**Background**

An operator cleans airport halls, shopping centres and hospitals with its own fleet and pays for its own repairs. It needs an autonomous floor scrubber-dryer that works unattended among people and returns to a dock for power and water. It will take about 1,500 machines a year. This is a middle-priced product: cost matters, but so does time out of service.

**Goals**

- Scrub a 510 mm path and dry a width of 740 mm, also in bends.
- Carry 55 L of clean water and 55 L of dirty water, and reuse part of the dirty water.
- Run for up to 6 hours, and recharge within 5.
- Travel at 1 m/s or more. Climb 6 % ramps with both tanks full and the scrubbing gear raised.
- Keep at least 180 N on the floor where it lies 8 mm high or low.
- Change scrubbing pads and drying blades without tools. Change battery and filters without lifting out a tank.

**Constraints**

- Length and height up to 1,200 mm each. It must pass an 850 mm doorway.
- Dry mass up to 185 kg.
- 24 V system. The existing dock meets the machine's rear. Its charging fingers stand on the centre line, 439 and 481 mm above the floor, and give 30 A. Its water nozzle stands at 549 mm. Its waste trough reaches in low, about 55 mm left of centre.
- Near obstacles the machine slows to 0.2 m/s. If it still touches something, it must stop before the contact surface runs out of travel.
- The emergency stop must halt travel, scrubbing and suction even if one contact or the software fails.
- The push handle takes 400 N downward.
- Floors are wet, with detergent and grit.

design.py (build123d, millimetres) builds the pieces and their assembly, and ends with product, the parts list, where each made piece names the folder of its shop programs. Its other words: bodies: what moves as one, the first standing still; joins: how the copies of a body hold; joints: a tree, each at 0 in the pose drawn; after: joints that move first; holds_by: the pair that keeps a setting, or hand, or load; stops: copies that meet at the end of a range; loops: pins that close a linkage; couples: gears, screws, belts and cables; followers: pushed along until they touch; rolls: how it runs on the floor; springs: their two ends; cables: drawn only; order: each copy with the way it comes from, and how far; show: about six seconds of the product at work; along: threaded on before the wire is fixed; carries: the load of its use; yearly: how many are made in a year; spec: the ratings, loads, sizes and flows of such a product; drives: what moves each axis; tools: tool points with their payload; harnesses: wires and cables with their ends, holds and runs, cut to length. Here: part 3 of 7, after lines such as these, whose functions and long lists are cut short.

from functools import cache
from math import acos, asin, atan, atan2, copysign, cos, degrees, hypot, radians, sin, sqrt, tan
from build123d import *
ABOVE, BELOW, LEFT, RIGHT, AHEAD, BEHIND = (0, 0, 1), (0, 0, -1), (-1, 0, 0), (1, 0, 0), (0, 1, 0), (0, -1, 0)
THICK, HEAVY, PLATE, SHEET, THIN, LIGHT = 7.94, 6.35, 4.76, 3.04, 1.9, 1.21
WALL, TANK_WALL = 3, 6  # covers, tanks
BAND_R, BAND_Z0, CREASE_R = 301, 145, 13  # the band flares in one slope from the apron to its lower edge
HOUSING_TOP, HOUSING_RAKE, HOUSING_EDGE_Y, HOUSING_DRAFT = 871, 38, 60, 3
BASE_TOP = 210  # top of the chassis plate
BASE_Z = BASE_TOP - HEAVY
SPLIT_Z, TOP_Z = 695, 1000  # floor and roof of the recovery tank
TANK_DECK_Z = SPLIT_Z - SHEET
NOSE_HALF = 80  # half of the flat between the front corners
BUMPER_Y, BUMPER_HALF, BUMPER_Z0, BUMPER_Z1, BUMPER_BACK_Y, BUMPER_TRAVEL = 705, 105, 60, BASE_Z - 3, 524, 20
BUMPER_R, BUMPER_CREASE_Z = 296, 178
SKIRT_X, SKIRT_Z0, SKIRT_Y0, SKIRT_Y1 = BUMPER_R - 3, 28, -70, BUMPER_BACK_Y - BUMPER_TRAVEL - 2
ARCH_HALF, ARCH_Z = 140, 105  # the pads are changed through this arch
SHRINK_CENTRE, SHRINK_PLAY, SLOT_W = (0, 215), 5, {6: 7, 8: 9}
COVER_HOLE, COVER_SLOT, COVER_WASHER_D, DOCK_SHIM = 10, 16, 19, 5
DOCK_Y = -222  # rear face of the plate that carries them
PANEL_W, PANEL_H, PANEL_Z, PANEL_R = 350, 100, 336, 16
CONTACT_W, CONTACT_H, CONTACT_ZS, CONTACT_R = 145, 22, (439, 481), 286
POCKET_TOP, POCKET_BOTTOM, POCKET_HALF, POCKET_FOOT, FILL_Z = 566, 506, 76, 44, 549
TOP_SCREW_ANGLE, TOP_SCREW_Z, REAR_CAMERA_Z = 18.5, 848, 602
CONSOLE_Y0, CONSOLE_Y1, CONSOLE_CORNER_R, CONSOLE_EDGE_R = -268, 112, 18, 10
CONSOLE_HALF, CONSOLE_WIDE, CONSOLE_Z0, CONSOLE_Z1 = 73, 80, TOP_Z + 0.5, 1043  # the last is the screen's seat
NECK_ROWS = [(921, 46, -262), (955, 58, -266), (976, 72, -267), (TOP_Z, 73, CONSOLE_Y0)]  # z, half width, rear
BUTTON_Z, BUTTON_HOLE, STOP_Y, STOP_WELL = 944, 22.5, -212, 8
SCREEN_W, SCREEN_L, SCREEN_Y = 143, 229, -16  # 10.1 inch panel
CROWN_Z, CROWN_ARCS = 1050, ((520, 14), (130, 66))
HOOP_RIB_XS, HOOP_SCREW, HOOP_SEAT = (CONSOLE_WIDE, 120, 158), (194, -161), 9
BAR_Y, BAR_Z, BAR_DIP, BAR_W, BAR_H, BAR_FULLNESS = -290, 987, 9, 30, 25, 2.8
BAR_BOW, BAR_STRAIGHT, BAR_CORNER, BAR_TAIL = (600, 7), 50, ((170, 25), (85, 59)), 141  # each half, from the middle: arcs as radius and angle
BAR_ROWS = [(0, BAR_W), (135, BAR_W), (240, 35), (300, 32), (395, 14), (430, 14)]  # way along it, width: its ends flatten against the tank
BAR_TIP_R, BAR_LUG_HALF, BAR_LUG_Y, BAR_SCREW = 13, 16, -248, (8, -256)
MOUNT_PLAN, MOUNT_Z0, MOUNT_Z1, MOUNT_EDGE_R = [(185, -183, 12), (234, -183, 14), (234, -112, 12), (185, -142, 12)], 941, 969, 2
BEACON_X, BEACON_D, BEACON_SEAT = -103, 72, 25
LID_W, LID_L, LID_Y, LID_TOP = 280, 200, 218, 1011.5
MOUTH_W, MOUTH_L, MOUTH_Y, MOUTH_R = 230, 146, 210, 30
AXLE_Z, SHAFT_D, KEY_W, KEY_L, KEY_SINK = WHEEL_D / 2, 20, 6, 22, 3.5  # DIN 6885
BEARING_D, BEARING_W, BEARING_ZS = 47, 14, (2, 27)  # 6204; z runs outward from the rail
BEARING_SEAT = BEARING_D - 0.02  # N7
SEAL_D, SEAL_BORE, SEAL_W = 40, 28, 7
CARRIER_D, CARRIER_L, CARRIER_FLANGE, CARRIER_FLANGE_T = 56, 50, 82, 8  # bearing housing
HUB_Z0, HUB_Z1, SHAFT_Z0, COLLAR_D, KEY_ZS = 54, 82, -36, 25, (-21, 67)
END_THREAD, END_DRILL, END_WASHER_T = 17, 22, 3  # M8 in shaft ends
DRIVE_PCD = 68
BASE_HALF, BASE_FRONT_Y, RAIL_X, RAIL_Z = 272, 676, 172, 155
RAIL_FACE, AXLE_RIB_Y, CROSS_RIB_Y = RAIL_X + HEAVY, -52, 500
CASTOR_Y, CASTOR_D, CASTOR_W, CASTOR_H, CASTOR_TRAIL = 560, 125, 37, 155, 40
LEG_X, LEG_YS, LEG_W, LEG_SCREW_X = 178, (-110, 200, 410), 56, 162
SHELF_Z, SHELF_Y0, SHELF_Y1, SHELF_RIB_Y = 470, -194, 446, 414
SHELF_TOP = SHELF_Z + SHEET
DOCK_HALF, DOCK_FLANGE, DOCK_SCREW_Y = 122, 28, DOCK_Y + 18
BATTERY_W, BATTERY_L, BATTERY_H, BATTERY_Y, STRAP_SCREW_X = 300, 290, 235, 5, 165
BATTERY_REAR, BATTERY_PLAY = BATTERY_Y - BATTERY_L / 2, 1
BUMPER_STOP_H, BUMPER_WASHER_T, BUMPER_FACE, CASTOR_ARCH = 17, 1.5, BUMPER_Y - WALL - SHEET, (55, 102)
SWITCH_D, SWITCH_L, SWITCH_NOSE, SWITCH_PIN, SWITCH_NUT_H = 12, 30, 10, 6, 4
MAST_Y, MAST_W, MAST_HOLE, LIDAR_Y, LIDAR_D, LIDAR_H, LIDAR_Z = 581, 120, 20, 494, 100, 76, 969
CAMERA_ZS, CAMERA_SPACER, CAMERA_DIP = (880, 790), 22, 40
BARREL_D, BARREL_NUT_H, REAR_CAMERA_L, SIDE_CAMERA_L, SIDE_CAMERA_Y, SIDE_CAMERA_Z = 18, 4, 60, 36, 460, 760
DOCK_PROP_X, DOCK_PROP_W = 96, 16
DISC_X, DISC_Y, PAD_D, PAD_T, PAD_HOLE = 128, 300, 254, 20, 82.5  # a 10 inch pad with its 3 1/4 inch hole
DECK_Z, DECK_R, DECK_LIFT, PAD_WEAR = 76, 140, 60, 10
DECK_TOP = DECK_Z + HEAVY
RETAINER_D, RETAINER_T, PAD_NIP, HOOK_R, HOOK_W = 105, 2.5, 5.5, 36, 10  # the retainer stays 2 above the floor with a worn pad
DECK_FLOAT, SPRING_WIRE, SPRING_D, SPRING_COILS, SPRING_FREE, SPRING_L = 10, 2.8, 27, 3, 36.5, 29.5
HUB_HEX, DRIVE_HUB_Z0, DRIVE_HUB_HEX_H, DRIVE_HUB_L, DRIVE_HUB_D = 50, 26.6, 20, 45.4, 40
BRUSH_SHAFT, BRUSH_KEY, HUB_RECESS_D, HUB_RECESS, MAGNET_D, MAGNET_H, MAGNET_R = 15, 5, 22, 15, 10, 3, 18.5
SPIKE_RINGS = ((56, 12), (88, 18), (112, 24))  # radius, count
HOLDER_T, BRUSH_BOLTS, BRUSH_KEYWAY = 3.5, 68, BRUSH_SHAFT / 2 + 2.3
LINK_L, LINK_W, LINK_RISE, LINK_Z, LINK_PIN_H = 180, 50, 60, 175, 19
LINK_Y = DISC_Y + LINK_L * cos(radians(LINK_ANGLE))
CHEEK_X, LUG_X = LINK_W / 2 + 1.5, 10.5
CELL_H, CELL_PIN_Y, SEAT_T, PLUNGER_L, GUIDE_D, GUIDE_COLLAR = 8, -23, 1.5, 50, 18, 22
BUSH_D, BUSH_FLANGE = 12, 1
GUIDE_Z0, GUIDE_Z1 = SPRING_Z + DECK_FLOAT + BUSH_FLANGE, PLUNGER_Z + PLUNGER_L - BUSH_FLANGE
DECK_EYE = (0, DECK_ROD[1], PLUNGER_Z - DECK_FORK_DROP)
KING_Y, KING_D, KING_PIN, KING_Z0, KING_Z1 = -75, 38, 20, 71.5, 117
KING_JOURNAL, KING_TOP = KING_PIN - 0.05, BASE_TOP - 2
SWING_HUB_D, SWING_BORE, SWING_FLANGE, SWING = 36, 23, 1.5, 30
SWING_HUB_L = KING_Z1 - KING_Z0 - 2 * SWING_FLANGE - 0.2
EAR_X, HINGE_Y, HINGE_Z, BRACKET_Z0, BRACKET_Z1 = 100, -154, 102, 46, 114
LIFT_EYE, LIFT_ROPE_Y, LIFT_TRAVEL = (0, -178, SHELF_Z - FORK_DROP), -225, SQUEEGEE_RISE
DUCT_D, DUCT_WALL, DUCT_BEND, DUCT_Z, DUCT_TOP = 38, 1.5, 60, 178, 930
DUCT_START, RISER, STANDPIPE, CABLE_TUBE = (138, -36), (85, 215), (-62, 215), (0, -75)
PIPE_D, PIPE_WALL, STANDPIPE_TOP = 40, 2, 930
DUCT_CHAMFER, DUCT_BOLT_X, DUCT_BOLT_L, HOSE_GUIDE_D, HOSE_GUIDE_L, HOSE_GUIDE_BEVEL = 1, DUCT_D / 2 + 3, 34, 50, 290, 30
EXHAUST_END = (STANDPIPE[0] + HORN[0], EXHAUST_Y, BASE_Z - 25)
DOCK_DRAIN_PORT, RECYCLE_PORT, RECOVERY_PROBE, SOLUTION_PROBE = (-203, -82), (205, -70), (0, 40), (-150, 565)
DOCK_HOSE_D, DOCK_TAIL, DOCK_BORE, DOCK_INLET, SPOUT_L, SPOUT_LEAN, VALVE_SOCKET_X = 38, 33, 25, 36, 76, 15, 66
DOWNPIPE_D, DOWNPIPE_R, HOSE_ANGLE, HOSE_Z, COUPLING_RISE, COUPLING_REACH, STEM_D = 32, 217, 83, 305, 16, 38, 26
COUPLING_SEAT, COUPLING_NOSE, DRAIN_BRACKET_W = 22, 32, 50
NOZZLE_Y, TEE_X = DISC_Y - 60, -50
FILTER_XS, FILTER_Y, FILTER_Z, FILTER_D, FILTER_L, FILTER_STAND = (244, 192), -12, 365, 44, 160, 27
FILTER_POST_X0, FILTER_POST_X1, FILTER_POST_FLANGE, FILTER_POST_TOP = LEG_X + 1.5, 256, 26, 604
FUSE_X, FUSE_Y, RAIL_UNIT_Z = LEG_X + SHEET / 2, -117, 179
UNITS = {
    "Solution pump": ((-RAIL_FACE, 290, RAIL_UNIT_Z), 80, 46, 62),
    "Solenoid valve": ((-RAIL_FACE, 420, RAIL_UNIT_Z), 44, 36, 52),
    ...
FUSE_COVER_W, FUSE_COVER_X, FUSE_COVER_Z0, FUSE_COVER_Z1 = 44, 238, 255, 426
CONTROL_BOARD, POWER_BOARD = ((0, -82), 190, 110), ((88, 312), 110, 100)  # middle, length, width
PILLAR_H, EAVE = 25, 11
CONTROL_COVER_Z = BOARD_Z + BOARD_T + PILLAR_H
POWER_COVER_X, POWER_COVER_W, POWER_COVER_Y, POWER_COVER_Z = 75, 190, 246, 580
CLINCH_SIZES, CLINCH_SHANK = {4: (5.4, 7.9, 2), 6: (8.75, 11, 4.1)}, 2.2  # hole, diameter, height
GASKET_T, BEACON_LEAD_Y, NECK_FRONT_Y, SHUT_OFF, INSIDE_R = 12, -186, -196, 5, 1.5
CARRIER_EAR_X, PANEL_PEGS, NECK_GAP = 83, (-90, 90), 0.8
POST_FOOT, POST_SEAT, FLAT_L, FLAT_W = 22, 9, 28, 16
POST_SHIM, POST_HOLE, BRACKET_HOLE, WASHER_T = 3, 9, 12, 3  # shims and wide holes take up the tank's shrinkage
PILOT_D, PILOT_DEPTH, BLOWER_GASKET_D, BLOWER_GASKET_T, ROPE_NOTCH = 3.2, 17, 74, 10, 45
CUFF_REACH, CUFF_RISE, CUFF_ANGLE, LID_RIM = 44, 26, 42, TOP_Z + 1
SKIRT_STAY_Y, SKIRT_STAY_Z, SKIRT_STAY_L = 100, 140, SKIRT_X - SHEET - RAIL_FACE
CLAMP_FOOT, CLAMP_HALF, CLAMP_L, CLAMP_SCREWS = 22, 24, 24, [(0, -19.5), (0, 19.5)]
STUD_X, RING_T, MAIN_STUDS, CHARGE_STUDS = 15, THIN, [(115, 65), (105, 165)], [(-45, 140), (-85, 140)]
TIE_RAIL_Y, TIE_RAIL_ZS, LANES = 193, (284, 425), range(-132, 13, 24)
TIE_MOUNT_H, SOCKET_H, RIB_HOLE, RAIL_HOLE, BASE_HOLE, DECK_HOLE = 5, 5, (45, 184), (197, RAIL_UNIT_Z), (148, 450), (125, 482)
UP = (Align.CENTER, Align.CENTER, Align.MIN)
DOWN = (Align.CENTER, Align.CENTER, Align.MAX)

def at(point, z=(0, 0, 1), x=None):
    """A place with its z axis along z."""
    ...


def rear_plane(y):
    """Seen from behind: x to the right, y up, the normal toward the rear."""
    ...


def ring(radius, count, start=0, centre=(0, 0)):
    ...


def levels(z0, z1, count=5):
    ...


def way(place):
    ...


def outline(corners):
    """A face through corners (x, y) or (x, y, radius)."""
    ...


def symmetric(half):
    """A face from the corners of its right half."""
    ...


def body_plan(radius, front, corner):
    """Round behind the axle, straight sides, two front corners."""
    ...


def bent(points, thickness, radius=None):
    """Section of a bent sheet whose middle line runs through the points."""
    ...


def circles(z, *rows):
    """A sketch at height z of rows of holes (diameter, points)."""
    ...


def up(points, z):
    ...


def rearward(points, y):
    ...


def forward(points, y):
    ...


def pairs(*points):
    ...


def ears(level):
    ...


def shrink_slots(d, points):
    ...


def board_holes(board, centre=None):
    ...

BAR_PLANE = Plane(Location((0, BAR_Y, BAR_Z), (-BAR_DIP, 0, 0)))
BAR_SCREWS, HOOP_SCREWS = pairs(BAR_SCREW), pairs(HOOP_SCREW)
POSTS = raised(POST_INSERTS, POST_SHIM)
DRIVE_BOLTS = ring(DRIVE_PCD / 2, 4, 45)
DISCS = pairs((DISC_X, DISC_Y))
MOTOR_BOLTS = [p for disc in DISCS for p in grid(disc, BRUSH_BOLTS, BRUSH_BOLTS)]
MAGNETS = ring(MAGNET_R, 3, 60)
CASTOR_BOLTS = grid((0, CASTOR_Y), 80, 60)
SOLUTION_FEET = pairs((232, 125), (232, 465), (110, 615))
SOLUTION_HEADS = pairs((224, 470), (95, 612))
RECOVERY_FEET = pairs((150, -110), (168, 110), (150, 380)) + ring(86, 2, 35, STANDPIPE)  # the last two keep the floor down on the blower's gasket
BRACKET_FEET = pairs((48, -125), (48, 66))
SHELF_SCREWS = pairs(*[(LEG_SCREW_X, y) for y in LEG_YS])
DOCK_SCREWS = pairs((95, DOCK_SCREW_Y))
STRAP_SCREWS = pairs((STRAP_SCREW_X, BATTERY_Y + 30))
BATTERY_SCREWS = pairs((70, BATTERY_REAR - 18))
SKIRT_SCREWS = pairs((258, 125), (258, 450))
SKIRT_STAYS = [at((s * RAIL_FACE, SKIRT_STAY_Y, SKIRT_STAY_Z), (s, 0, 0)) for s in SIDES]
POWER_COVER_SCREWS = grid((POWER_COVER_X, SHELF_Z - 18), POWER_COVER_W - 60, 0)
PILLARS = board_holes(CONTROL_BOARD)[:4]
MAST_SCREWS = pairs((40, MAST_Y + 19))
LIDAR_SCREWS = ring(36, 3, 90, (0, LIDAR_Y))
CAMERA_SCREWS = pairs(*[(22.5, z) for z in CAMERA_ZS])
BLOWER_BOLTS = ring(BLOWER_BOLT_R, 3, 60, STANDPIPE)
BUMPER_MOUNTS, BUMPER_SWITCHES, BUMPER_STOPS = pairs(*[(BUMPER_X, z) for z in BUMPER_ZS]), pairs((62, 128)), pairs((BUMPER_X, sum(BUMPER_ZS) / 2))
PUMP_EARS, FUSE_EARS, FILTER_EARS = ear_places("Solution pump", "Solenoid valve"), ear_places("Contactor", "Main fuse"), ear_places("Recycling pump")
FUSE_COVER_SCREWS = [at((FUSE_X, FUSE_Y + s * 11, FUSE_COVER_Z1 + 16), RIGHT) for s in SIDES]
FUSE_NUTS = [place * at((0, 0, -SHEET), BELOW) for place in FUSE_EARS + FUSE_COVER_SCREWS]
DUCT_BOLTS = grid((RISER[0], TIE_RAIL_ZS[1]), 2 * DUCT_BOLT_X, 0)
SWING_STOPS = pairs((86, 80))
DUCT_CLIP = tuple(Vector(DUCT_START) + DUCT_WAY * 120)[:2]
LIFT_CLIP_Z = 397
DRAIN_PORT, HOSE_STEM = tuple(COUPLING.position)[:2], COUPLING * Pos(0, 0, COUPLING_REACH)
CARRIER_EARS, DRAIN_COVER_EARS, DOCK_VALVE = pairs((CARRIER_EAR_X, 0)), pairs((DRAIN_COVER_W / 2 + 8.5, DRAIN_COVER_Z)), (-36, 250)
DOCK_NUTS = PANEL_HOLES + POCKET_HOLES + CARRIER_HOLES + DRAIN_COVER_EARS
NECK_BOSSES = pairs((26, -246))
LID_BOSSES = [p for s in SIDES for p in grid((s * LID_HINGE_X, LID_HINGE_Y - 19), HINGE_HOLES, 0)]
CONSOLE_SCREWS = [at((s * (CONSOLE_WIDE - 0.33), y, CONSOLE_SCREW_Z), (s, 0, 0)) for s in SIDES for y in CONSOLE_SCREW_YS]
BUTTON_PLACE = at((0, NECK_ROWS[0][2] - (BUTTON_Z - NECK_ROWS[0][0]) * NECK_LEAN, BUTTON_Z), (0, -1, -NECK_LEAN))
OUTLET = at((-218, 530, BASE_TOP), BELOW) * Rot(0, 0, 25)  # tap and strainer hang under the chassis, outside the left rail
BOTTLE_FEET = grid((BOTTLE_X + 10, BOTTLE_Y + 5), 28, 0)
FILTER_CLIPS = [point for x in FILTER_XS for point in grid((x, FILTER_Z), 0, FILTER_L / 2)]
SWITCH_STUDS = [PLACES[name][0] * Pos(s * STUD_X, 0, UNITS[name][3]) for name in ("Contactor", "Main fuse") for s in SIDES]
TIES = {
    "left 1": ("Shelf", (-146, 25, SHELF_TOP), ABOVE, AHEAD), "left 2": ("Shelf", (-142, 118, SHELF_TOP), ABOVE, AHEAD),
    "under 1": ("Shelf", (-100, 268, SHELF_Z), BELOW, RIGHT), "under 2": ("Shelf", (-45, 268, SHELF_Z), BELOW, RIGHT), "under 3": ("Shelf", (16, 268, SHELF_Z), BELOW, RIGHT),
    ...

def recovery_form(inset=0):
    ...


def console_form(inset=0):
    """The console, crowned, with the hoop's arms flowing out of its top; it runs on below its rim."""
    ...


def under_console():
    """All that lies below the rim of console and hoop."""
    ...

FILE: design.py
def console_moulding():
    with BuildPart() as room:
        add(console_form(WALL))
        with BuildSketch(Plane.XZ):  # ribs across the arms; the first shuts the console's side
            with Locations(*pairs(*[(x, 0) for x in HOOP_RIB_XS])):
                add(symmetric([(0.2, MOUNT_Z0 - 1), (1.25, CROWN_Z)]))
        extrude(amount=BAND_R, mode=Mode.SUBTRACT)
        fillet(room.faces().filter_by(lambda face: abs(face.normal_at().X) > cos(radians(1))).edges().filter_by_position(Axis.Z, MOUNT_Z0 + 1, CROWN_Z), 0.8)
        with Locations(*up(HOOP_SCREWS, MOUNT_Z1 - 1)):  # bosses
            Cone(4.3, 4.8, 50, align=UP, mode=Mode.SUBTRACT)
    with BuildPart() as console:
        add(console_form())
        add(room.part, mode=Mode.SUBTRACT)
        add(under_console(), mode=Mode.SUBTRACT)
        with Locations(*up(HOOP_SCREWS, MOUNT_Z1)):
            Cone(1.75, 1.55, 18, align=UP, mode=Mode.SUBTRACT)
        with BuildSketch(Plane.XY.offset(CONSOLE_Z1)):  # screen window and stop button hole
            with Locations((0, SCREEN_Y)):
                RectangleRounded(SCREEN_W - 8, SCREEN_L - 12, 3)
            with Locations((0, STOP_Y)):
                Circle(22.3 / 2)  # IEC 60947-5-1, 22 mm
        extrude(amount=-STOP_WELL - 2 * WALL, mode=Mode.SUBTRACT)
        with BuildSketch(Plane.YZ.offset(-HOOP_RIB_XS[0])):  # notch for the beacon's lead
            add(outline([(BEACON_LEAD_Y - 8, TOP_Z), (BEACON_LEAD_Y + 8, TOP_Z), (BEACON_LEAD_Y + 7, TOP_Z + 14, 4), (BEACON_LEAD_Y - 7, TOP_Z + 14, 4)]))
        extrude(amount=2, both=True, mode=Mode.SUBTRACT)
    return console.part


def make_console():
    """Console and front handle hoop are one moulding; the hoop's feet are screwed to the handlebar's mounts."""
    with BuildPart() as console:
        add(console_moulding())
        with Locations(*CONSOLE_SCREWS):
            Cylinder(2.25, 3 * WALL, mode=Mode.SUBTRACT)
    return console.part


def neck_form(inset=0):
    with BuildPart() as form:
        for k, (z, half, rear) in enumerate(NECK_ROWS):
            with BuildSketch(Plane.XY.offset(z + inset * (k == 0))):
                add(symmetric([(half - 1.08 * inset, rear + inset, 18 - inset), (half - 1.08 * inset, NECK_FRONT_Y + inset - (TOP_Z - z) * tan(radians(SHUT_OFF)))]))
        loft(ruled=True)
        fillet(form.faces().sort_by(Axis.Z)[0].edges().sort_by(Axis.Y)[:-1], 9 - inset)
        with Locations(*[(x, y, TOP_Z - WALL + inset) for x, y in NECK_BOSSES]):  # screw wells
            Cone(5.2 + 0.7 * inset, 4.2 + 0.7 * inset, 82, align=DOWN, mode=Mode.SUBTRACT)
    return form.part


def neck_notch():
    """The way for the handlebar's lug."""
    with BuildPart() as notch:
        with BuildSketch(Plane((0, CONSOLE_Y0, TOP_Z))):
            Rectangle(2 * BAR_LUG_HALF + 7, 14)
        extrude(amount=-18, taper=SHUT_OFF)
    return notch.part


def neck_moulding():
    with BuildPart() as neck:
        add(neck_form())
        add(neck_form(WALL), mode=Mode.SUBTRACT)
        extrude(circles(TOP_Z, (4.5, NECK_BOSSES)), amount=-WALL, mode=Mode.SUBTRACT)
        add(recovery_form(-NECK_GAP), mode=Mode.SUBTRACT)
        add(neck_notch(), mode=Mode.SUBTRACT)
    return neck.part


def make_console_neck():
    with BuildPart() as neck:
        add(neck_moulding())
        with Locations(BUTTON_PLACE):
            Cylinder(BUTTON_HOLE / 2, 3 * WALL, mode=Mode.SUBTRACT)
    return neck.part


@cache
def bar_path():
    """The middle line of the handlebar's right half, in its own plane."""
    with BuildLine() as path:
        last = JernArc((0, 0), (1, 0), *BAR_BOW)
        last = Line(last @ 1, last @ 1 + (last % 1) * BAR_STRAIGHT)
        for radius, angle in BAR_CORNER:
            last = JernArc(last @ 1, last % 1, radius, angle)
        Line(last @ 1, last @ 1 + (last % 1) * BAR_TAIL)
    return path.wire()


def on_bar(run, leaning=False):
    """A place on that line, so far to the right of the middle: x runs along the bar, z stands upright or leans with it."""
    path, side = bar_path(), copysign(1, run)
    point, heading = path @ (abs(run) / path.length), path % (abs(run) / path.length)
    along = BAR_PLANE.x_dir * heading.X + BAR_PLANE.y_dir * side * heading.Y
    return at(BAR_PLANE.from_local_coords((side * point.X, point.Y)), Vector(ABOVE) - along * along.Z * leaning, along)


def bar_size(run):
    """Width and height there: the width eases from row to row, and both round off at the tip."""
    a, b = next(rows for rows in zip(BAR_ROWS, BAR_ROWS[1:]) if abs(run) <= rows[1][0])
    share = (1 - cos(radians(180 * (abs(run) - a[0]) / (b[0] - a[0])))) / 2
    tip = sqrt(1 - max(0, 1 - (bar_path().length - abs(run)) / BAR_TIP_R) ** 2)
    return (a[1] + (b[1] - a[1]) * share) * sqrt(tip), BAR_H * tip


def bar_section(wide, high):
    """A full oval."""
    points = [Vector(x * wide / 2, y * high / 2) / (abs(x) ** BAR_FULLNESS + abs(y) ** BAR_FULLNESS) ** (1 / BAR_FULLNESS) for x, y in ring(1, 16, 90)]
    with BuildSketch() as oval:
        make_face(Edge.make_spline(points, periodic=True, parameters=list(range(len(points) + 1))))
    return oval.sketch


def bent_tube(path, d, wall):
    with BuildPart() as tube:
        with BuildSketch(Plane(path @ 0, z_dir=path % 0)):
            Circle(d / 2)
            Circle(d / 2 - wall, mode=Mode.SUBTRACT)
        sweep(path=path)
    return tube.part


def bar_mount():
    """The flat mount under the bar's right end."""
    with BuildPart() as mount:
        with BuildSketch(Plane.XY.offset(MOUNT_Z1)):
            add(outline(MOUNT_PLAN))
        extrude(amount=MOUNT_Z0 - MOUNT_Z1, taper=3)
        for end, radius in ((0, 10), (-1, MOUNT_EDGE_R)):
            fillet(mount.faces().sort_by(Axis.Z)[end].edges(), radius)
    return mount.part


def bar_casting():
    length = bar_path().length
    runs = levels(0, length - BAR_TIP_R - 8, 26) + [length - BAR_TIP_R * (1 - sin(radians(a))) for a in (0, 20, 38, 54, 68, 78)]
    with BuildPart() as bar:
        for run in [-run for run in runs[:0:-1]] + runs:
            with BuildSketch(Plane(on_bar(run) * Plane.YZ.location)):
                add(bar_section(*bar_size(run)))
        loft()
        mount = bar_mount()
        add([mount, mount.mirror(Plane.YZ)])
        with BuildPart() as lug:  # under the console's bracket
            with BuildSketch(Plane.XY.offset(TOP_Z)):
                add(symmetric([(BAR_LUG_HALF, BAR_Y + 7, 4), (BAR_LUG_HALF, BAR_LUG_Y, 6)]))
            extrude(amount=-BAR_H, taper=-3)
            split(bisect_by=BAR_PLANE)
        with Locations(*up(HOOP_SCREWS, MOUNT_Z1 - HOOP_SEAT)):
            Cone(5.8, 5, MOUNT_Z1 - HOOP_SEAT - MOUNT_Z0, align=DOWN, mode=Mode.SUBTRACT)
    return bar.part


def end_flats():
    """What is milled off both sides of the bar's ends, to seat shim and washer; drawn in the plane of the two screws."""
    plane = Plane(POSTS[1].position, RIGHT, Vector(way(POSTS[0])).cross(Vector(way(POSTS[1]))))
    with BuildSketch(plane) as flats:
        for post in POSTS:
            a, b = (plane.to_local_coords((post * Pos(0, 0, z)).position) for z in (-FLAT_W / 2, POST_SEAT + FLAT_W / 2))
            with Locations((a.X, a.Y), (b.X, b.Y)):
                SlotCenterToCenter(FLAT_L, FLAT_W, rotation=degrees(atan2(b.Y - a.Y, b.X - a.X)) + 90)
    return plane, flats.sketch


def make_handlebar():
    """One cast loop, screwed to the tank at both ends and to the console's bracket in the middle."""
    with BuildPart() as bar:
        add(bar_casting())
        extrude(end_flats()[1], amount=BAR_H, both=True, mode=Mode.SUBTRACT)
        with Locations(*POSTS):
            Cylinder(POST_HOLE / 2, 3 * POST_SEAT, mode=Mode.SUBTRACT)
        extrude(circles(MOUNT_Z1, (5.5, HOOP_SCREWS)), amount=-HOOP_SEAT, mode=Mode.SUBTRACT)
        extrude(circles(TOP_Z, (5, BAR_SCREWS)), amount=-BAR_H, mode=Mode.SUBTRACT)
    return bar.part


def beacon_place():
    return on_bar(BEACON_X, leaning=True)


def clamp_section(upper):
    side = 1 if upper else -1
    with BuildSketch() as section:
        add(symmetric([(CLAMP_HALF, 0.5 * side), (CLAMP_HALF, side * (BEACON_SEAT if upper else CLAMP_FOOT), 1)]))
        add(bar_section(BAR_W + 0.06, BAR_H + 0.06), mode=Mode.SUBTRACT)
    return section.sketch


def clamp_half(upper):
    """The bar lies along x; two screws draw the halves shut on it."""
    with BuildPart() as half:
        with BuildSketch(Plane.YZ):
            add(clamp_section(upper))
        extrude(amount=CLAMP_L / 2, both=True)
        extrude(circles(0, (4 if upper else 4.5, CLAMP_SCREWS), *[(8, [(0, 0)])] * upper), amount=BEACON_SEAT, both=True, mode=Mode.SUBTRACT)
    return half.part


def make_beacon_clamp():
    return clamp_half(True)


def make_beacon_clamp_cap():
    return clamp_half(False)


def lid_form(inset=0):
    with BuildPart() as form:
        with BuildSketch(Plane.XY.offset(LID_RIM)):
            with Locations((0, LID_Y)):
                RectangleRounded(LID_W - 2 * inset, LID_L - 2 * inset, 44 - inset)
        extrude(amount=LID_TOP - LID_RIM - inset, taper=5)
        fillet(form.faces().sort_by(Axis.Z)[-1].edges(), 6 - inset)
    return form.part


def make_tank_lid():
    rim, depth = LID_RIM, LID_TOP - LID_RIM - WALL
    with BuildPart() as lid:
        add(lid_form())
        add(lid_form(WALL), mode=Mode.SUBTRACT)
        for grow, taper, mode in ((1.2, -1, Mode.ADD), (-2, 1, Mode.SUBTRACT)):  # the gasket lies round this wall
            with BuildSketch(Plane.XY.offset(rim)):
                with Locations((0, MOUTH_Y)):
                    RectangleRounded(MOUTH_W + grow, MOUTH_L + grow, MOUTH_R + grow / 2)
            extrude(amount=depth, taper=taper, mode=mode)
        with BuildPart(mode=Mode.PRIVATE) as rib:  # against the vacuum; it hangs into the mouth
            for z, wide, length in ((-5, 1.5, MOUTH_L - 36), (1, 1.7, MOUTH_L), (depth + 1, 2, MOUTH_L)):
                with BuildSketch(Plane((0, MOUTH_Y, rim + z))):
                    Rectangle(wide, length)
            loft(ruled=True)
        with GridLocations(40, 0, 5, 1):
            add(rib.part)
        with Locations(*[(x, y, rim + 0.5) for x, y in LID_BOSSES]):
            Cone(4, 4.2, depth - 0.5, align=UP)
            Cone(1.5, 1.35, depth + WALL, align=UP, mode=Mode.SUBTRACT)
    return lid.part


def make_lid_gasket():
    """A hollow seal: the catches squeeze it by 29 % with 75 N in all, and under vacuum the lid's rim stops it at 38 %."""
    with BuildPart() as gasket:
        with BuildSketch():  # drawn without its hollow
            for grow, mode in ((12, Mode.ADD), (1, Mode.SUBTRACT)):
                RectangleRounded(MOUTH_W + 2 * grow, MOUTH_L + 2 * grow, MOUTH_R + grow, mode=mode)
        extrude(amount=GASKET_T)
    return gasket.part


def make_console_bracket():
    flange = CONSOLE_WIDE - WALL - 0.75 - PLATE / 2
    middle = TOP_Z + PLATE / 2
    with BuildPart() as bracket:
        with BuildSketch(rear_plane(85)):
            add(bent([(-flange, TOP_Z + 29), (-flange, middle), (flange, middle), (flange, TOP_Z + 29)], PLATE))
        extrude(amount=200)
        with BuildSketch(Plane.XY.offset(TOP_Z)):
            add(symmetric([(62, CONSOLE_Y0 + 4, 15), (62, -110)]))
        extrude(amount=PLATE)
        extrude(circles(TOP_Z, (BRACKET_HOLE, BRACKET_FEET), (4, NECK_BOSSES), (5.5, BAR_SCREWS), (PIPE_D + 4, [CABLE_TUBE]), (52, [(0, STOP_Y - 7)])), amount=10, both=True, mode=Mode.SUBTRACT)
        with Locations(*CONSOLE_SCREWS):
            Cylinder(2, 20, mode=Mode.SUBTRACT)
    return bracket.part


# ---------------------------------------------------------------- chassis


def plate(face, z, thickness, *holes):
    """A flat piece with rows of holes (diameter, points)."""
    with BuildPart() as flat:
        with BuildSketch(Plane.XY.offset(z)):
            add(face)
            for d, points in holes:
                with Locations(*points):
                    Circle(d / 2, mode=Mode.SUBTRACT)
        extrude(amount=thickness)
    return flat.part


def tie_slots(places):
    with BuildSketch(*[Plane(place) for place in places]) as slots:
        with GridLocations(0, 11, 1, 2):
            SlotOverall(9, 5)
    return slots.sketch


def with_ties(part, name):
    with BuildPart() as slotted:
        add(part)
        extrude(tie_slots([at(*tie[1:]) for tie in TIES.values() if tie[0] == name]), amount=-PLATE, mode=Mode.SUBTRACT)
    return slotted.part

def make_base_plate():
    posts = CHEEK_X + PLATE + 0.1
    with BuildSketch() as face:
        add(symmetric([(150, DOCK_Y, 30), (250, -118, 80), (BASE_HALF, -45, 80), (BASE_HALF, BASE_FRONT_Y, BASE_HALF - NOSE_HALF)]))
        add(symmetric([(RAIL_X - 1, DISC_Y - 50, 6), (RAIL_X - 1, DISC_Y + 48, 6), (posts, DISC_Y + 48, 6), (posts, CROSS_RIB_Y)]), mode=Mode.SUBTRACT)
        add(outline([(-152, 162, 12), (125, 162, 12), (125, DISC_Y), (-152, DISC_Y)]), mode=Mode.SUBTRACT)  # way for cables, hoses and the duct
        add(symmetric([(ROPE_NOTCH, DOCK_Y - 1), (ROPE_NOTCH, LIFT_EYE[1] + 5, 15)]), mode=Mode.SUBTRACT)  # the lift rope swings in this notch
        add(shrink_slots(8, SOLUTION_FEET), mode=Mode.SUBTRACT)
    return plate(face.sketch, BASE_Z, HEAVY, (6, [*STRAP_SCREWS, *BATTERY_SCREWS, DUCT_CLIP]), (5, DOCK_SCREWS + SKIRT_SCREWS), (KING_PIN + 0.3, [(0, KING_Y)]),
                 (30, [BASE_HOLE]), (HOSE_GUIDE_D - 2 * DUCT_WALL, [EXHAUST_END[:2]]), (60, [tuple((OUTLET * Pos(0, 6)).position)[:2]]))


def make_side_rail():
    face = outline([(AXLE_RIB_Y, BASE_Z), (AXLE_RIB_Y, 52, 8), (52, 52, 20), (130, RAIL_Z, 30), (560, RAIL_Z, 30), (620, BASE_Z - 15), (620, BASE_Z)])
    return plate(face, 0, HEAVY, (BEARING_D + 0.4, [(0, AXLE_Z)]), (6.6, ring(DRIVE_PCD / 2, 4, 45, (0, AXLE_Z))), (6, [(SKIRT_STAY_Y, SKIRT_STAY_Z)]))


def make_pump_rail():
    """The left side rail, with holes for the pump, the solenoid valve, its outlet and their leads."""
    with BuildPart() as rail:
        add(make_side_rail())
        extrude(circles(0, (4, [tuple(ear.position)[1:] for ear in PUMP_EARS]), (18, [UNITS["Solenoid valve"][0][1:]]), (30, [RAIL_HOLE])), amount=HEAVY, mode=Mode.SUBTRACT)
    return rail.part


def make_axle_rib():
    """Ties the rails behind the motors; the suction hose passes over its right end."""
    return plate(outline([(-RAIL_X, 60), (RAIL_X, 60), (RAIL_X, 146), (106, 146, 12), (106, BASE_Z), (-RAIL_X, BASE_Z)]), 0, HEAVY, (6, SWING_STOPS))


def make_cross_rib():
    return plate(symmetric([(RAIL_X, RAIL_Z), (RAIL_X, BASE_Z)]), 0, PLATE, (20, [RIB_HOLE]))


def make_nose_plate():
    """The castor swings through its arch."""
    half, high = CASTOR_ARCH
    face = symmetric([(half - 15, high, 15), (half, BUMPER_Z0, 8), (BUMPER_HALF, BUMPER_Z0, 8), (BUMPER_HALF, BASE_Z)])
    return plate(face, 0, HEAVY, (BUSH_D, BUMPER_MOUNTS), (6, BUMPER_STOPS), (SWITCH_D + 0.4, BUMPER_SWITCHES))


def make_castor_pedestal():
    web = CASTOR_H + THICK / 2
    with BuildPart() as pedestal:
        with BuildSketch(rear_plane(CASTOR_Y)):
            add(bent([(-63, BASE_Z), (-63, web), (63, web), (63, BASE_Z)], THICK, 12))
        extrude(amount=46, both=True)
        extrude(circles(CASTOR_H, (8, CASTOR_BOLTS)), amount=10, both=True, mode=Mode.SUBTRACT)
    return pedestal.part


def make_link_post():
    face = outline([(LINK_Y - 17, LINK_Z - 17, 12), (CROSS_RIB_Y, LINK_Z - 17), (CROSS_RIB_Y, LINK_Z + LINK_RISE + 17, 12), (LINK_Y - 17, LINK_Z + LINK_RISE + 17, 12)])
    return plate(face, 0, PLATE, (10.2, [(LINK_Y, LINK_Z), (LINK_Y, LINK_Z + LINK_RISE)]))


def make_shelf_leg():
    with BuildPart() as leg:
        with BuildSketch(Plane.XZ):
            add(bent([(LEG_X, BASE_TOP), (LEG_X, SHELF_Z - SHEET / 2), (LEG_SCREW_X - 9, SHELF_Z - SHEET / 2)], SHEET))
        extrude(amount=LEG_W / 2, both=True)
        extrude(circles(SHELF_Z, (CLINCH_SIZES[6][0], [(LEG_SCREW_X, 0)])), amount=10, both=True, mode=Mode.SUBTRACT)
    return leg.part


def make_fuse_leg():
    """The shelf's right rear leg, with holes for the clinch nuts of fuse, contactor and cover."""
    with BuildPart() as leg:
        add(make_shelf_leg())
        with Locations(*[Pos(0, -LEG_YS[0]) * nut for nut in FUSE_NUTS]):
            Cylinder(CLINCH_SIZES[4][0] / 2, 4 * SHEET, mode=Mode.SUBTRACT)
    return leg.part


def make_fuse_cover():
    """Keeps drips and tools off the main fuse and the contactor."""
    foot = FUSE_X + THIN / 2
    with BuildPart() as cover:
        with BuildSketch(rear_plane(FUSE_Y)):
            add(bent([(foot, FUSE_COVER_Z1 + 24), (foot, FUSE_COVER_Z1), (FUSE_COVER_X, FUSE_COVER_Z1), (FUSE_COVER_X, FUSE_COVER_Z0)], THIN, 2.5))
        extrude(amount=FUSE_COVER_W / 2, both=True)
        with Locations(*FUSE_COVER_SCREWS):
            Cylinder(2.25, 4 * THIN, mode=Mode.SUBTRACT)
    return cover.part


def make_drain_bracket():
    """Takes the push and pull of the drain hose. The coupling drops into its slot with the tank, at whatever height that gives."""
    half, slot = DRAIN_BRACKET_W / 2, COUPLING_NOSE / 2 + 0.25
    with BuildSketch() as face:
        add(symmetric([(half, BASE_TOP), (half, HOSE_Z + 32), (slot + 4, HOSE_Z + 32), (slot, HOSE_Z + 22), (slot, HOSE_Z - SHRINK_PLAY)]))
        with Locations((0, HOSE_Z - SHRINK_PLAY)):
            Circle(slot, mode=Mode.SUBTRACT)
    return plate(face.sketch, 0, PLATE)


def make_filter_post():
    """An upright angle behind the solution tank, for the recycling pump and its two cartridges."""
    x, y = FILTER_POST_X0 + SHEET / 2, FILTER_Y + SHEET / 2
    with BuildPart() as post:
        with BuildSketch(Plane.XY.offset(BASE_TOP)):
            add(bent([(FILTER_POST_X1, y), (x, y), (x, FILTER_Y + FILTER_POST_FLANGE)], SHEET))
        extrude(amount=FILTER_POST_TOP - BASE_TOP)
        for d, places in ((4, FILTER_EARS), (6, rearward(FILTER_CLIPS, FILTER_Y))):
            with Locations(*places):
                Cylinder(CLINCH_SIZES[d][0] / 2, 3 * SHEET, mode=Mode.SUBTRACT)
    return post.part


def make_hose_guide():
    """Catches the exhaust hose while a hand still reaches under the tank, and leads it through the base plate."""
    with BuildPart() as guide:
        add(tube(HOSE_GUIDE_D, HOSE_GUIDE_D - 2 * DUCT_WALL, HOSE_GUIDE_L + HOSE_GUIDE_D))
        split(bisect_by=Plane(Location((0, 0, HOSE_GUIDE_L), (HOSE_GUIDE_BEVEL, 0, 0))), keep=Keep.BOTTOM)
    return guide.part


def make_shelf():
    middle = SHELF_Z + SHEET / 2
    with BuildPart() as shelf:
        with BuildSketch(Plane.YZ):
            add(bent([(SHELF_Y0, middle), (SHELF_Y1, middle), (SHELF_Y1, SHELF_Z - 29)], SHEET))
        extrude(amount=LEG_X, both=True)
        with BuildSketch(Plane.XY.offset(SHELF_Z)):  # window for cables and the duct
            add(outline([(-150, 152, 8), (140, 152, 8), (140, 244, 8), (-150, 244, 8)]))
        extrude(amount=SHEET, mode=Mode.SUBTRACT)
        with BuildSketch(Plane.XY.offset(SHELF_Z)):  # two tongues back the dock plate beside the contacts
            with Locations(*pairs((DOCK_PROP_X, SHELF_Y0))):
                RectangleRounded(DOCK_PROP_W, 2 * (SHELF_Y0 - DOCK_Y - SHEET), 2)
        extrude(amount=SHEET)
        extrude(circles(SHELF_Z, (GUIDE_D + 0.2, [DECK_EYE[:2]]), (3.4, [(0, DECK_EYE[1] + CELL_PIN_Y)])), amount=SHEET, mode=Mode.SUBTRACT)
        extrude(circles(SHELF_Z, (7, SHELF_SCREWS), (8.5, [LIFT_EYE[:2]]), (6.6, BOTTLE_FEET), (CLINCH_SIZES[4][0], ears(SHELF_TOP)), (4.2, board_holes(CONTROL_BOARD) + board_holes(POWER_BOARD))), amount=10, both=True, mode=Mode.SUBTRACT)
        with Locations(*forward(POWER_COVER_SCREWS, SHELF_Y1)):
            Cylinder(CLINCH_SIZES[4][0] / 2, 2 * SHEET, mode=Mode.SUBTRACT)
    return with_ties(shelf.part, "Shelf")


def make_shelf_rib():
    """Carries the deck actuator's load to the front legs."""
    return plate(symmetric([(100, SHELF_Z - 32, 20), (150, SHELF_Z - 12, 5), (150, SHELF_Z)]), 0, SHEET)


def make_control_cover():
    """Shuts the control board off from the plumbing; the looms leave under its front and right eaves."""
    (x, y), length, width = CONTROL_BOARD
    roof, foot, eave = CONTROL_COVER_Z + LIGHT / 2, SHELF_TOP + 0.5, CONTROL_COVER_Z - EAVE
    with BuildPart() as cover:
        for plane, middle, half, wide in ((rear_plane(y), x, length / 2 + 2.5, width), (Plane.YZ.offset(x), y, width / 2 + 2.5, length)):
            with BuildSketch(plane):
                add(bent([(middle - half, foot), (middle - half, roof), (middle + half, roof), (middle + half, eave)], LIGHT, 1.5))
            extrude(amount=wide / 2 - 0.5, both=True)
        extrude(circles(roof, (3.4, PILLARS)), amount=LIGHT, both=True, mode=Mode.SUBTRACT)
    return cover.part


def make_power_cover():
    """Roofs the power board."""
    wall = SHELF_Y1 + (SHEET + THIN) / 2
    with BuildPart() as cover:
        with BuildSketch(Plane.YZ.offset(POWER_COVER_X)):
            add(bent([(wall, SHELF_Z - 28), (wall, POWER_COVER_Z), (POWER_COVER_Y, POWER_COVER_Z), (POWER_COVER_Y, POWER_COVER_Z - 15)], THIN, 2.5))
        extrude(amount=POWER_COVER_W / 2, both=True)
        with Locations(*forward(POWER_COVER_SCREWS, wall)):
            Cylinder(2.25, 2 * THIN, mode=Mode.SUBTRACT)
    return cover.part


def make_tie_rail():
    """Spans the middle legs and carries the cables that go down to the motors; the upper one takes the duct's U-bolt."""
    with BuildPart() as rail:
        Box(2 * LEG_X - SHEET, 24, SHEET, align=UP)
        extrude(tie_slots([at((x, 0, 0), x=AHEAD) for x in LANES]), amount=SHEET, mode=Mode.SUBTRACT)
        extrude(circles(0, (7, [(x, 0) for x, _ in DUCT_BOLTS])), amount=SHEET, mode=Mode.SUBTRACT)
    return rail.part


def make_bus_bar():
    """From the main fuse to the contactor."""
    span = (SWITCH_STUDS[2].position - SWITCH_STUDS[1].position).length
    return plate(outline([(-9, -8, 4), (span + 9, -8, 4), (span + 9, 8, 4), (-9, 8, 4)]), 0, RING_T, (6.8, [(0, 0), (span, 0)]))


def make_battery_stop():
    return plate(symmetric([(140, BASE_TOP), (140, BASE_TOP + 20, 5)]), 0, PLATE)


def make_battery_clamp():
    """Set against the battery before its screws are tightened."""
    back, foot = BATTERY_REAR - SHEET / 2, BASE_TOP + SHEET / 2
    with BuildPart() as clamp:
        with BuildSketch(Plane.YZ):
            add(bent([(BATTERY_REAR - 30, foot), (back, foot), (back, BASE_TOP + 22)], SHEET))
        extrude(amount=100, both=True)
        extrude(circles(foot, (7.5, BATTERY_SCREWS)), amount=SHEET, both=True, mode=Mode.SUBTRACT)
    return clamp.part


def make_battery_strap():
    """A hoop into which the battery slides from the rear."""
    half, foot, top = BATTERY_W / 2 + BATTERY_PLAY + THIN / 2, BASE_TOP + THIN / 2, BASE_TOP + BATTERY_H + BATTERY_PLAY + THIN / 2
    with BuildPart() as strap:
        with BuildSketch(rear_plane(STRAP_SCREWS[0][1])):
            add(bent([(-STRAP_SCREW_X - 11, foot), (-half, foot), (-half, top), (half, top), (half, foot), (STRAP_SCREW_X + 11, foot)], THIN))
        extrude(amount=25, both=True)
        extrude(circles(BASE_TOP, (7, STRAP_SCREWS)), amount=10, both=True, mode=Mode.SUBTRACT)
    return strap.part


def make_dock_plate():
    """Two screws and two nuts free it; it then draws off to the rear, and the battery after it."""
    web, foot, head = DOCK_Y + SHEET / 2, BASE_TOP + SHEET / 2, TANK_DECK_Z - DOCK_SHIM - SHEET / 2
    rows = [(BARREL_D + 0.4, [(0, REAR_CAMERA_Z)]), (CLINCH_SIZES[4][0], DOCK_NUTS), (4.6, [(x, PANEL_Z) for x in PANEL_PEGS]),
            (CLINCH_SIZES[6][0], [(0, LIFT_CLIP_Z)]), (12.4, [(0, z) for z in CONTACT_ZS]), (14.4, [(0, FILL_Z)]), (DOCK_INLET + 0.4, [DOCK_VALVE]), (14, [(DOCK_VALVE[0] + VALVE_SOCKET_X, DOCK_VALVE[1])])]
    with BuildPart() as dock:
        with BuildSketch(Plane.YZ):
            add(bent([(DOCK_Y + DOCK_FLANGE, foot), (web, foot), (web, head), (DOCK_Y + DOCK_FLANGE, head)], SHEET))
        extrude(amount=DOCK_HALF, both=True)
        with BuildSketch(rear_plane(DOCK_Y)):
            for d, points in rows:
                with Locations(*points):
                    Circle(d / 2)
        extrude(amount=-SHEET, mode=Mode.SUBTRACT)
        with BuildSketch(Plane.XY.offset(BASE_TOP)):  # notch for the lift rope
            add(symmetric([(ROPE_NOTCH, DOCK_Y + 10, 6), (ROPE_NOTCH, DOCK_Y + DOCK_FLANGE)]))
        extrude(amount=SHEET, mode=Mode.SUBTRACT)
        extrude(circles(foot, (6.4, DOCK_SCREWS)), amount=10, both=True, mode=Mode.SUBTRACT)
        with BuildSketch(Plane.XY.offset(head)):  # open slots for the deck's studs
            with Locations(*[(x, DOCK_Y + DOCK_FLANGE) for x, _ in DOCK_SCREWS]):
                SlotCenterToCenter(2 * (DOCK_Y + DOCK_FLANGE - DOCK_SCREW_Y), SLOT_W[6], rotation=90)
        extrude(amount=SHEET, both=True, mode=Mode.SUBTRACT)
    return with_ties(dock.part, "Dock plate")


def make_tank_deck():
    with BuildSketch() as face:
        add(body_plan(250, 652, 170))
        add(shrink_slots(8, RECOVERY_FEET), mode=Mode.SUBTRACT)
        add(shrink_slots(6, SOLUTION_HEADS + MAST_SCREWS), mode=Mode.SUBTRACT)
    return plate(face.sketch, TANK_DECK_Z, SHEET, (6, DOCK_SCREWS), (5, BLOWER_BOLTS), (CLINCH_SIZES[4][0], ears(SPLIT_Z)), (62, [RISER, RECOVERY_PROBE, SOLUTION_PROBE]),
                 (BLOWER_GASKET_D + 6, [STANDPIPE]), (PIPE_D + 4, [CABLE_TUBE, DRAIN_PORT, *pairs(DECK_HOLE)]), (52, [DOCK_DRAIN_PORT]), (34, [RECYCLE_PORT]))


def make_sensor_mast():
    web, foot, head = MAST_Y - SHEET / 2, SPLIT_Z + SHEET / 2, LIDAR_Z - SHEET / 2
    with BuildPart() as mast:
        with BuildSketch(Plane.YZ):
            add(bent([(MAST_Y + 30, foot), (web, foot), (web, head), (LIDAR_Y - 36, head)], SHEET))
        extrude(amount=MAST_W / 2, both=True)
        with BuildSketch(rear_plane(MAST_Y)):
            with Locations(*CAMERA_SCREWS):
                Circle(1.7)
            with Locations(*[(0, z) for z in CAMERA_ZS]):
                Circle(MAST_HOLE / 2)
        extrude(amount=SHEET, mode=Mode.SUBTRACT)
        extrude(circles(foot, (6.2, MAST_SCREWS)), amount=10, both=True, mode=Mode.SUBTRACT)
        extrude(circles(head, (4.5, LIDAR_SCREWS), (26, [(0, LIDAR_Y)])), amount=10, both=True, mode=Mode.SUBTRACT)
    return mast.part


def make_right_skirt():
    outer, top = SKIRT_X - SHEET / 2, BASE_Z - SHEET / 2
    with BuildPart() as skirt:
        with BuildSketch(rear_plane(SKIRT_Y1)):
            add(bent([(outer, SKIRT_Z0), (outer, BUMPER_CREASE_Z), (outer - 15, top), (247, top)], SHEET, 4))
        extrude(amount=SKIRT_Y1 - SKIRT_Y0)
        with BuildSketch(Plane.YZ):
            add(outline([(SKIRT_Y0 + 32, SKIRT_Z0, 15), (DISC_Y - ARCH_HALF - 20, SKIRT_Z0, 15), (DISC_Y - ARCH_HALF, ARCH_Z, 25), (DISC_Y + ARCH_HALF, ARCH_Z, 25),
                         (DISC_Y + ARCH_HALF + 12, BUMPER_Z0, 10), (SKIRT_Y1, BUMPER_Z0, 10), (SKIRT_Y1, BASE_TOP), (HOUSING_EDGE_Y + 2, BASE_TOP), (HOUSING_EDGE_Y + 2, BAND_Z0 - 2, 3), (SKIRT_Y0, BAND_Z0 - 2, 4)]))
        extrude(amount=BAND_R, mode=Mode.INTERSECT)
        extrude(circles(top, (5.8, SKIRT_SCREWS)), amount=10, both=True, mode=Mode.SUBTRACT)
        with Locations(SKIRT_STAYS[1] * Pos(0, 0, SKIRT_STAY_L)):
            Cylinder(3.5, 4 * SHEET, mode=Mode.SUBTRACT)
    return skirt.part


def make_left_skirt():
    with BuildPart() as skirt:
        add(make_right_skirt())
        mirror(about=Plane.YZ, mode=Mode.REPLACE)
    return skirt.part


# ---------------------------------------------------------------- wheel axles


def turned(profile):
    """A piece of revolution from its half section (radius, z)."""
    with BuildPart() as piece:
        with BuildSketch(Plane.XZ):
            add(outline(profile))
        revolve(axis=Axis.Z)
    return piece.part


def tube(outer, inner, length, z=0):
    with BuildPart() as piece:
        with BuildSketch(Plane.XY.offset(z)):
            Circle(outer / 2)
            if inner:
                Circle(inner / 2, mode=Mode.SUBTRACT)
        extrude(amount=length)
    return piece.part


def end_thread(z, into):
    """Half section of the M8 hole in a shaft's end."""
    return [(4, z), (4, z + into * END_THREAD), (3.4, z + into * END_THREAD), (3.4, z + into * END_DRILL), (0, z + into * (END_DRILL + 3.4 * tan(radians(31))))]


def make_bearing_housing():
    flange, body, seat, shoulder = CARRIER_FLANGE / 2, CARRIER_D / 2, BEARING_SEAT / 2, BEARING_ZS[1] + BEARING_W
    with BuildPart() as housing:
        add(turned([(seat + 0.5, 0), (flange - 0.5, 0), (flange, 0.5), (flange, CARRIER_FLANGE_T), (body, CARRIER_FLANGE_T), (body, CARRIER_L - 1), (body - 1, CARRIER_L),
                    (SEAL_D / 2 + 0.5, CARRIER_L), (SEAL_D / 2, CARRIER_L - 0.5), (SEAL_D / 2, shoulder), (seat, shoulder), (seat, 0.5)]))
        extrude(circles(0, (6.6, DRIVE_BOLTS)), amount=10, both=True, mode=Mode.SUBTRACT)
    return housing.part


def shaft_ends():
    """Half sections from the motor's end and from the wheel's end up to the collar."""
    r, seat, collar, end = SHAFT_D / 2 - 0.01, SHAFT_D / 2 + 0.004, COLLAR_D / 2, HUB_Z1 - 1  # g6 in the hubs, k5 in the bearings
    z0, z1, z2, z3 = BEARING_ZS[0], BEARING_ZS[0] + BEARING_W, BEARING_ZS[1], BEARING_ZS[1] + BEARING_W
    return ([(r - 1, SHAFT_Z0), (r, SHAFT_Z0 + 1), (r, z0), (seat, z0 + 1), (seat, z1), (collar, z1)],
            [(r - 1, end), (r, end - 1), (r, z3), (seat, z3 - 1), (seat, z2), (collar, z2)])


def make_wheel_shaft():
    inner, outer = shaft_ends()
    with BuildPart() as shaft:
        add(turned([(0, SHAFT_Z0), *inner, *outer[::-1], *end_thread(outer[0][1], -1)]))
        with BuildSketch(Plane.YZ.offset(SHAFT_D / 2 - KEY_SINK)):
            with Locations(*[(0, z) for z in KEY_ZS]):
                SlotOverall(KEY_L, KEY_W, rotation=90)
        extrude(amount=KEY_SINK, mode=Mode.SUBTRACT)
    return shaft.part


def sleeve_profile():
    bore, r, length = SHAFT_D / 2 + 0.025, SEAL_BORE / 2, HUB_Z0 - BEARING_ZS[1] - BEARING_W
    return [(bore, 0), (r, 0), (r, length - 1.5), (r - 0.6, length), (bore + 0.5, length), (bore, length - 0.5)]


def make_seal_sleeve():
    return turned(sleeve_profile())


# ---------------------------------------------------------------- brush deck


def make_deck_plate():
    with BuildSketch() as face:
        with Locations((0, DISC_Y)):
            SlotCenterToCenter(2 * DISC_X, 2 * DECK_R)
    return plate(face.sketch, DECK_Z, HEAVY, (50.4, DISCS), (6, [*MOTOR_BOLTS, (TEE_X, NOZZLE_Y)]), (8, pairs((DISC_X, NOZZLE_Y))))


def make_deck_cheek():
    low = LINK_Z - DECK_LIFT / 2
    face = outline([(DISC_Y - 45, DECK_TOP), (DISC_Y + 45, DECK_TOP), (DISC_Y + 16, low + LINK_RISE + 17, 12), (DISC_Y - 16, low + LINK_RISE + 17, 12)])
    return plate(face, 0, PLATE, (10.2, [(DISC_Y, low), (DISC_Y, low + LINK_RISE)]))


def make_deck_link():
    """A channel; its chassis pivot is the origin."""
    side, web = (LINK_W - SHEET) / 2, SHEET / 2 - LINK_PIN_H
    with BuildPart() as link:
        with BuildSketch(rear_plane(14)):
            add(bent([(-side, 13), (-side, web), (side, web), (side, 13)], SHEET, 4))
        extrude(amount=LINK_L + 28)
        fillet(link.edges().filter_by(Axis.X).group_by(Axis.Z)[-1], 8)
        with BuildSketch(Plane.YZ):
            with Locations((0, 0), (-LINK_L, 0)):
                Circle(BUSH_D / 2)
            with Locations((-LINK_L / 2, 0)):
                Circle(3.1)
        extrude(amount=LINK_W, both=True, mode=Mode.SUBTRACT)
    return link.part


def make_rod_lug():
    """Welded into the upper link, it bears the actuator's pin close beside the rod."""
    return plate(symmetric([(20, SHEET - LINK_PIN_H), (9, 11, 6)]), 0, PLATE, (6.2, [(0, 0)]))


def make_plunger_guide():
    """Welded into the shelf; the deck actuator hangs on the plunger that slides in its two bushes."""
    bore, r, collar = BUSH_D / 2, GUIDE_D / 2, GUIDE_COLLAR / 2
    return turned([(bore, GUIDE_Z0), (r - 1, GUIDE_Z0), (r, GUIDE_Z0 + 1), (r, SHELF_TOP), (collar, SHELF_TOP), (collar, GUIDE_Z1), (bore, GUIDE_Z1)])


def make_deck_spring():
    return tube(SPRING_D, SPRING_D - 2 * SPRING_WIRE, SPRING_L)


def make_drive_hub():
    with BuildPart() as hub:
        with BuildSketch():
            RegularPolygon(HUB_HEX / 2, 6, major_radius=False)
        extrude(amount=DRIVE_HUB_L)
        add(turned(drive_hub_profile()), mode=Mode.INTERSECT)
        Box(BRUSH_KEYWAY, BRUSH_KEY, 3 * DRIVE_HUB_L, align=(Align.MIN, Align.CENTER, Align.CENTER), mode=Mode.SUBTRACT)  # DIN 6885 keyway
        with Locations(*MAGNETS):
            Cylinder(MAGNET_D / 2 + 0.05, MAGNET_H, align=UP, mode=Mode.SUBTRACT)
    return hub.part


def drive_hub_profile():
    flat, r, bore = HUB_HEX / 2, DRIVE_HUB_D / 2, BRUSH_SHAFT / 2
    return [(HUB_RECESS_D / 2, 0), (flat - 0.5, 0), (flat + 4.5, 3), (flat + 4.5, DRIVE_HUB_HEX_H), (r, DRIVE_HUB_HEX_H), (r, DRIVE_HUB_L - 1), (r - 1, DRIVE_HUB_L),
            (bore + 0.5, DRIVE_HUB_L), (bore, DRIVE_HUB_L - 0.5), (bore, HUB_RECESS), (HUB_RECESS_D / 2, HUB_RECESS)]


def make_pad_holder():
    """Its underside is z = 0. Water is flung to the gutter wall and runs through six holes at its foot into the pad, which the spikes drive."""
    rim, collar, gutter = PAD_D / 2 - 3, PAD_HOLE / 2 + 1, 72
    with BuildPart() as holder:
        add(turned([(2.75, 0), (collar - 2.6, 0), (collar - 2.4, 0.3 - PAD_NIP), (collar - 0.2, 0.3 - PAD_NIP), (collar, 0), (rim, 0), (rim - 0.3, 11), (rim - 2.8, 11), (rim - 3, HOLDER_T),
                    (gutter + 3, HOLDER_T), (gutter + 2.5, 28), (gutter + 0.5, 28), (gutter, HOLDER_T), (2.85, HOLDER_T)]))
        for flat, taper, mode in ((HUB_HEX / 2 + 3.5, 1, Mode.ADD), (HUB_HEX / 2 + 0.2, -0.6, Mode.SUBTRACT)):
            with BuildSketch(Plane.XY.offset(HOLDER_T)):
                RegularPolygon(flat, 6, major_radius=False)
            extrude(amount=22, taper=taper, mode=mode)
        with BuildPart(mode=Mode.PRIVATE) as rib:
            for z, outer, wide in ((HOLDER_T - 1, rim - 1.5, 2.6), (10, rim - 1.6, 2.35), (24, gutter + 5, 1.85)):
                with BuildSketch(Plane.XY.offset(z)):
                    add(outline([(gutter + 1.5, -wide / 2), (outer, -wide / 2), (outer, wide / 2), (gutter + 1.5, wide / 2)]))
            loft(ruled=True)
        with PolarLocations(0, 12, 15):
            add(rib.part)
        with PolarLocations(gutter - 4, 6, 30):
            Cone(3.4, 3.6, 10, mode=Mode.SUBTRACT)
        with Locations(*[point for radius, count in SPIKE_RINGS for point in ring(radius, count)]):
            Cone(0.7, 1.6, 5, align=DOWN)
        with BuildSketch():  # windows for the retainer's hooks
            with PolarLocations(HOOK_R - 2, 3, 30):
                Rectangle(4, HOOK_W + 1)
        extrude(amount=HOLDER_T, taper=-1, mode=Mode.SUBTRACT)
    return holder.part


def make_keeper():
    """The magnets in the drive hub pull on it."""
    return tube(48, 5.4, SHEET)


# ---------------------------------------------------------------- squeegee


def make_king_post():
    pin, r = KING_JOURNAL / 2, KING_D / 2
    return turned([*end_thread(KING_Z0, 1)[::-1], (pin - 1, KING_Z0), (pin, KING_Z0 + 1), (pin, KING_Z1), (r, KING_Z1), (r, BASE_Z), (pin, BASE_Z), (pin, KING_TOP - 1), (pin - 1, KING_TOP), (0, KING_TOP)])


def make_swing_hub():
    bore, r = SWING_BORE / 2, SWING_HUB_D / 2
    return turned([(bore, 0), (r, 0), (r, SWING_HUB_L - 0.5), (r - 0.5, SWING_HUB_L), (bore + 0.5, SWING_HUB_L), (bore, SWING_HUB_L - 0.5)])


def make_swing_bracket():
    web = KING_Y - SWING_HUB_D / 2 - HEAVY / 2
    half = [(32, web), (EAR_X, HINGE_Y + 29), (EAR_X, HINGE_Y - 14)]
    with BuildPart() as bracket:
        with BuildSketch(Plane.XY.offset(BRACKET_Z0)):
            add(bent([*[(-x, y) for x, y in half[::-1]], *half], HEAVY, 12))
        extrude(amount=BRACKET_Z1 - BRACKET_Z0)
        with Locations(at((0, HINGE_Y, HINGE_Z), (1, 0, 0))):
            Cylinder(4, 3 * EAR_X, mode=Mode.SUBTRACT)
    return bracket.part
